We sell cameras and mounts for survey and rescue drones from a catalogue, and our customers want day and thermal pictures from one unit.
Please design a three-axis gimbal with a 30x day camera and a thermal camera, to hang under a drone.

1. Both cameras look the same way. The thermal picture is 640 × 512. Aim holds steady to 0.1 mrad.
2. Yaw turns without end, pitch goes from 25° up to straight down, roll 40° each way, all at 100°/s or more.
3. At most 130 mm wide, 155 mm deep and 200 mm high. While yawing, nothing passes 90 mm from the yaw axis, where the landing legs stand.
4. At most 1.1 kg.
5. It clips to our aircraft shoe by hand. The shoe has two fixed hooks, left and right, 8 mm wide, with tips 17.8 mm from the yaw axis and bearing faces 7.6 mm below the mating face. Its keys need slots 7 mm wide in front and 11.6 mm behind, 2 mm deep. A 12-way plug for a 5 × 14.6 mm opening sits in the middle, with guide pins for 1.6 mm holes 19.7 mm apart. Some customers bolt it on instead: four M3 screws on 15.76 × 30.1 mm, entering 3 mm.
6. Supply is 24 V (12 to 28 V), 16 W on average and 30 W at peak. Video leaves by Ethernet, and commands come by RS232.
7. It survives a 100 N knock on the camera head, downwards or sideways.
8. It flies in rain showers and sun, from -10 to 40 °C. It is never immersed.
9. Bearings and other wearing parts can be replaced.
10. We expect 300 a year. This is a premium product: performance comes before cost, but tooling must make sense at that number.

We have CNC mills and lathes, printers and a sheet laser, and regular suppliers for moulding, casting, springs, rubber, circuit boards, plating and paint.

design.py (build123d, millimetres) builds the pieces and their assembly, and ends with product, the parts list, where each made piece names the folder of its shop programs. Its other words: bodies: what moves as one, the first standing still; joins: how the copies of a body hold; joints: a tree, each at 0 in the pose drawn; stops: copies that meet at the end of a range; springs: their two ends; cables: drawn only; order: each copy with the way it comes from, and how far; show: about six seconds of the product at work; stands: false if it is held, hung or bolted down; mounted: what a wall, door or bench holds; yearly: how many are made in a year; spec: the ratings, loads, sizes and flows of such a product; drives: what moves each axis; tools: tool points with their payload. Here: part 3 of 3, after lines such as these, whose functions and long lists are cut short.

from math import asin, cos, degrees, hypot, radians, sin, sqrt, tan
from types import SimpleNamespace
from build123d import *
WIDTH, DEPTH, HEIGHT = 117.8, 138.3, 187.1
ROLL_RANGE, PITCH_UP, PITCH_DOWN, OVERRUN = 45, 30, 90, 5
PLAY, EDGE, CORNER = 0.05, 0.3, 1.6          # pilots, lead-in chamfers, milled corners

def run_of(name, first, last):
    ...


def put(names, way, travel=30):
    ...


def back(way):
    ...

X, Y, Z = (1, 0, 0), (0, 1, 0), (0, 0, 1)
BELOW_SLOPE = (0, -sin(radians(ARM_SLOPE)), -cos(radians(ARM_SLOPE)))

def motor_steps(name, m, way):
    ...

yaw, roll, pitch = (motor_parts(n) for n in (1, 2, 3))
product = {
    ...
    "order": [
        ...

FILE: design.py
        {"group": "arm unit", "steps": [
            {"put": ["Arm-1"]}, put("Arm cover-1", BELOW_SLOPE, 8), put("Arm cover screw-3", BELOW_SLOPE),
            motor_steps("roll motor", roll, Y), put("@roll motor", back(Y)), put(roll.carrier_screws, Y),
            put(roll.board, Y), put(roll.board_screws, Y), put("Yoke-1", back(Y)), put(roll.shaft_screws, back(Y)),
            put("Roll cap-1", Y), put(run_of("Cap screw", 1, 4), Y)]},
        # With the base standing on its lid, the bush goes round the leads and onto the rotor's flats; the hub's keyway then takes its dogs.
        put("Slip ring bush-1", back(Z), 21), put("@arm unit", back(Z)), put(yaw.shaft_screws, back(Z)), put(["Trunk plug-1", "In-line plug-1"], back(Z), 10),
        put("Hub cover-1", back(Z), 8), put(run_of("Arm cover screw", 1, 2), back(Z)),
        {"group": "ball unit", "steps": [
            {"put": ["Cradle-1"]}, motor_steps("pitch motor", pitch, X), put("@pitch motor", X), put(pitch.shaft_screws, back(X), 60),
            put("Trunnion-1", back(X)), put(run_of("Trunnion screw", 1, 4), back(X)),
            put(["Zoom block-1", "Zoom front lens-1"], Y, 70), put(run_of("Camera dowel", 1, 2), back(Z), 10), put(run_of("Zoom screw", 1, 4), back(Z)),
            {"group": "thermal unit", "steps": [{"put": ["Thermal camera-1", "Thermal front lens-1"]}, put("Thermal bracket-1", Y), put(run_of("Core screw", 1, 4), Y)]},
            put("@thermal unit", back(Z)), put(run_of("Bracket screw", 1, 2), back(Z)),
            put(run_of("Board spacer", 1, 4), Z), put("Control board-1", Z), put(run_of("Control screw", 1, 4), Z),
            put(run_of("Board spacer", 5, 8), Y), put("Video module-1", Y), put(run_of("Video screw", 1, 4), Y), put("Heat pad-1", Y),
            {"group": "face", "steps": [
                {"put": ["Front shell-1"]}, put("Zoom bezel-1", back(Y)), put("Zoom window-1", Y, 60), put("Zoom seal-1", Y, 60),
                put("Thermal ring-1", back(Y)), put("Thermal window-1", Y, 40), put("Thermal seal-1", Y, 40)]},
            put("@face", back(Y), 60), put("Rear shell-1", Y, 60), put(run_of("Shell screw", 1, 4), Y),
            put("Motor ring-1", X), put(pitch.carrier_screws, X), put(pitch.board, X), put(pitch.board_screws, X),
            put(["6700 inner ring-3", "6700 outer ring-3"], back(X))]},
        # Held by its motor ring, the ball slides in just clear of one tongue and is seated on it; the idler ring then goes on from the side.
        {"put": ["@ball unit"], "path": [[EDGE, 0, 0], [0, -100, 0]]}, put(run_of("Tongue screw", 1, 4), X),
        {"group": "idler side", "steps": [{"put": ["Idler ring-1"]}, put("Pitch stop pin-1", X, 10), put("Wave washer-1", X, 10)]},      # grease holds the washer
        put("@idler side", back(X)), put(run_of("Tongue screw", 5, 8), back(X)), put("In-line plug-2", back(X), 10),
        put("Trim weight-1", back(X)), put(run_of("Trim screw", 1, 2), back(X)),
        put("Side cover-1", X), put(run_of("Side cover screw", 1, 4), X), put("Side cover-2", back(X)), put(run_of("Side cover screw", 5, 8), back(X)),
    ],
    "show": [
        {"move": {"yaw": 60, "pitch": 30}, "seconds": 1}, {"move": {"yaw": -40, "pitch": PITCH_DOWN}, "seconds": 1.2},
        {"move": {"yaw": 0, "pitch": -20, "roll": 35}, "seconds": 1.2}, {"move": {"pitch": 15, "roll": -35}, "seconds": 0.8},
        {"move": {"yaw": 360, "pitch": 0, "roll": 0}, "seconds": 3},
    ],
    "stands": False,
    "mounted": ["Lid-1"],
    "spec": {"size": [WIDTH, DEPTH, HEIGHT], "grams": 980, "volts": 24, "watts": 16,
             "loads": [{"on": "Cradle-1", "newtons": 100, "way": way} for way in (back(Z), X)]},      # a knock, or a hard landing of a little over 10 g
}
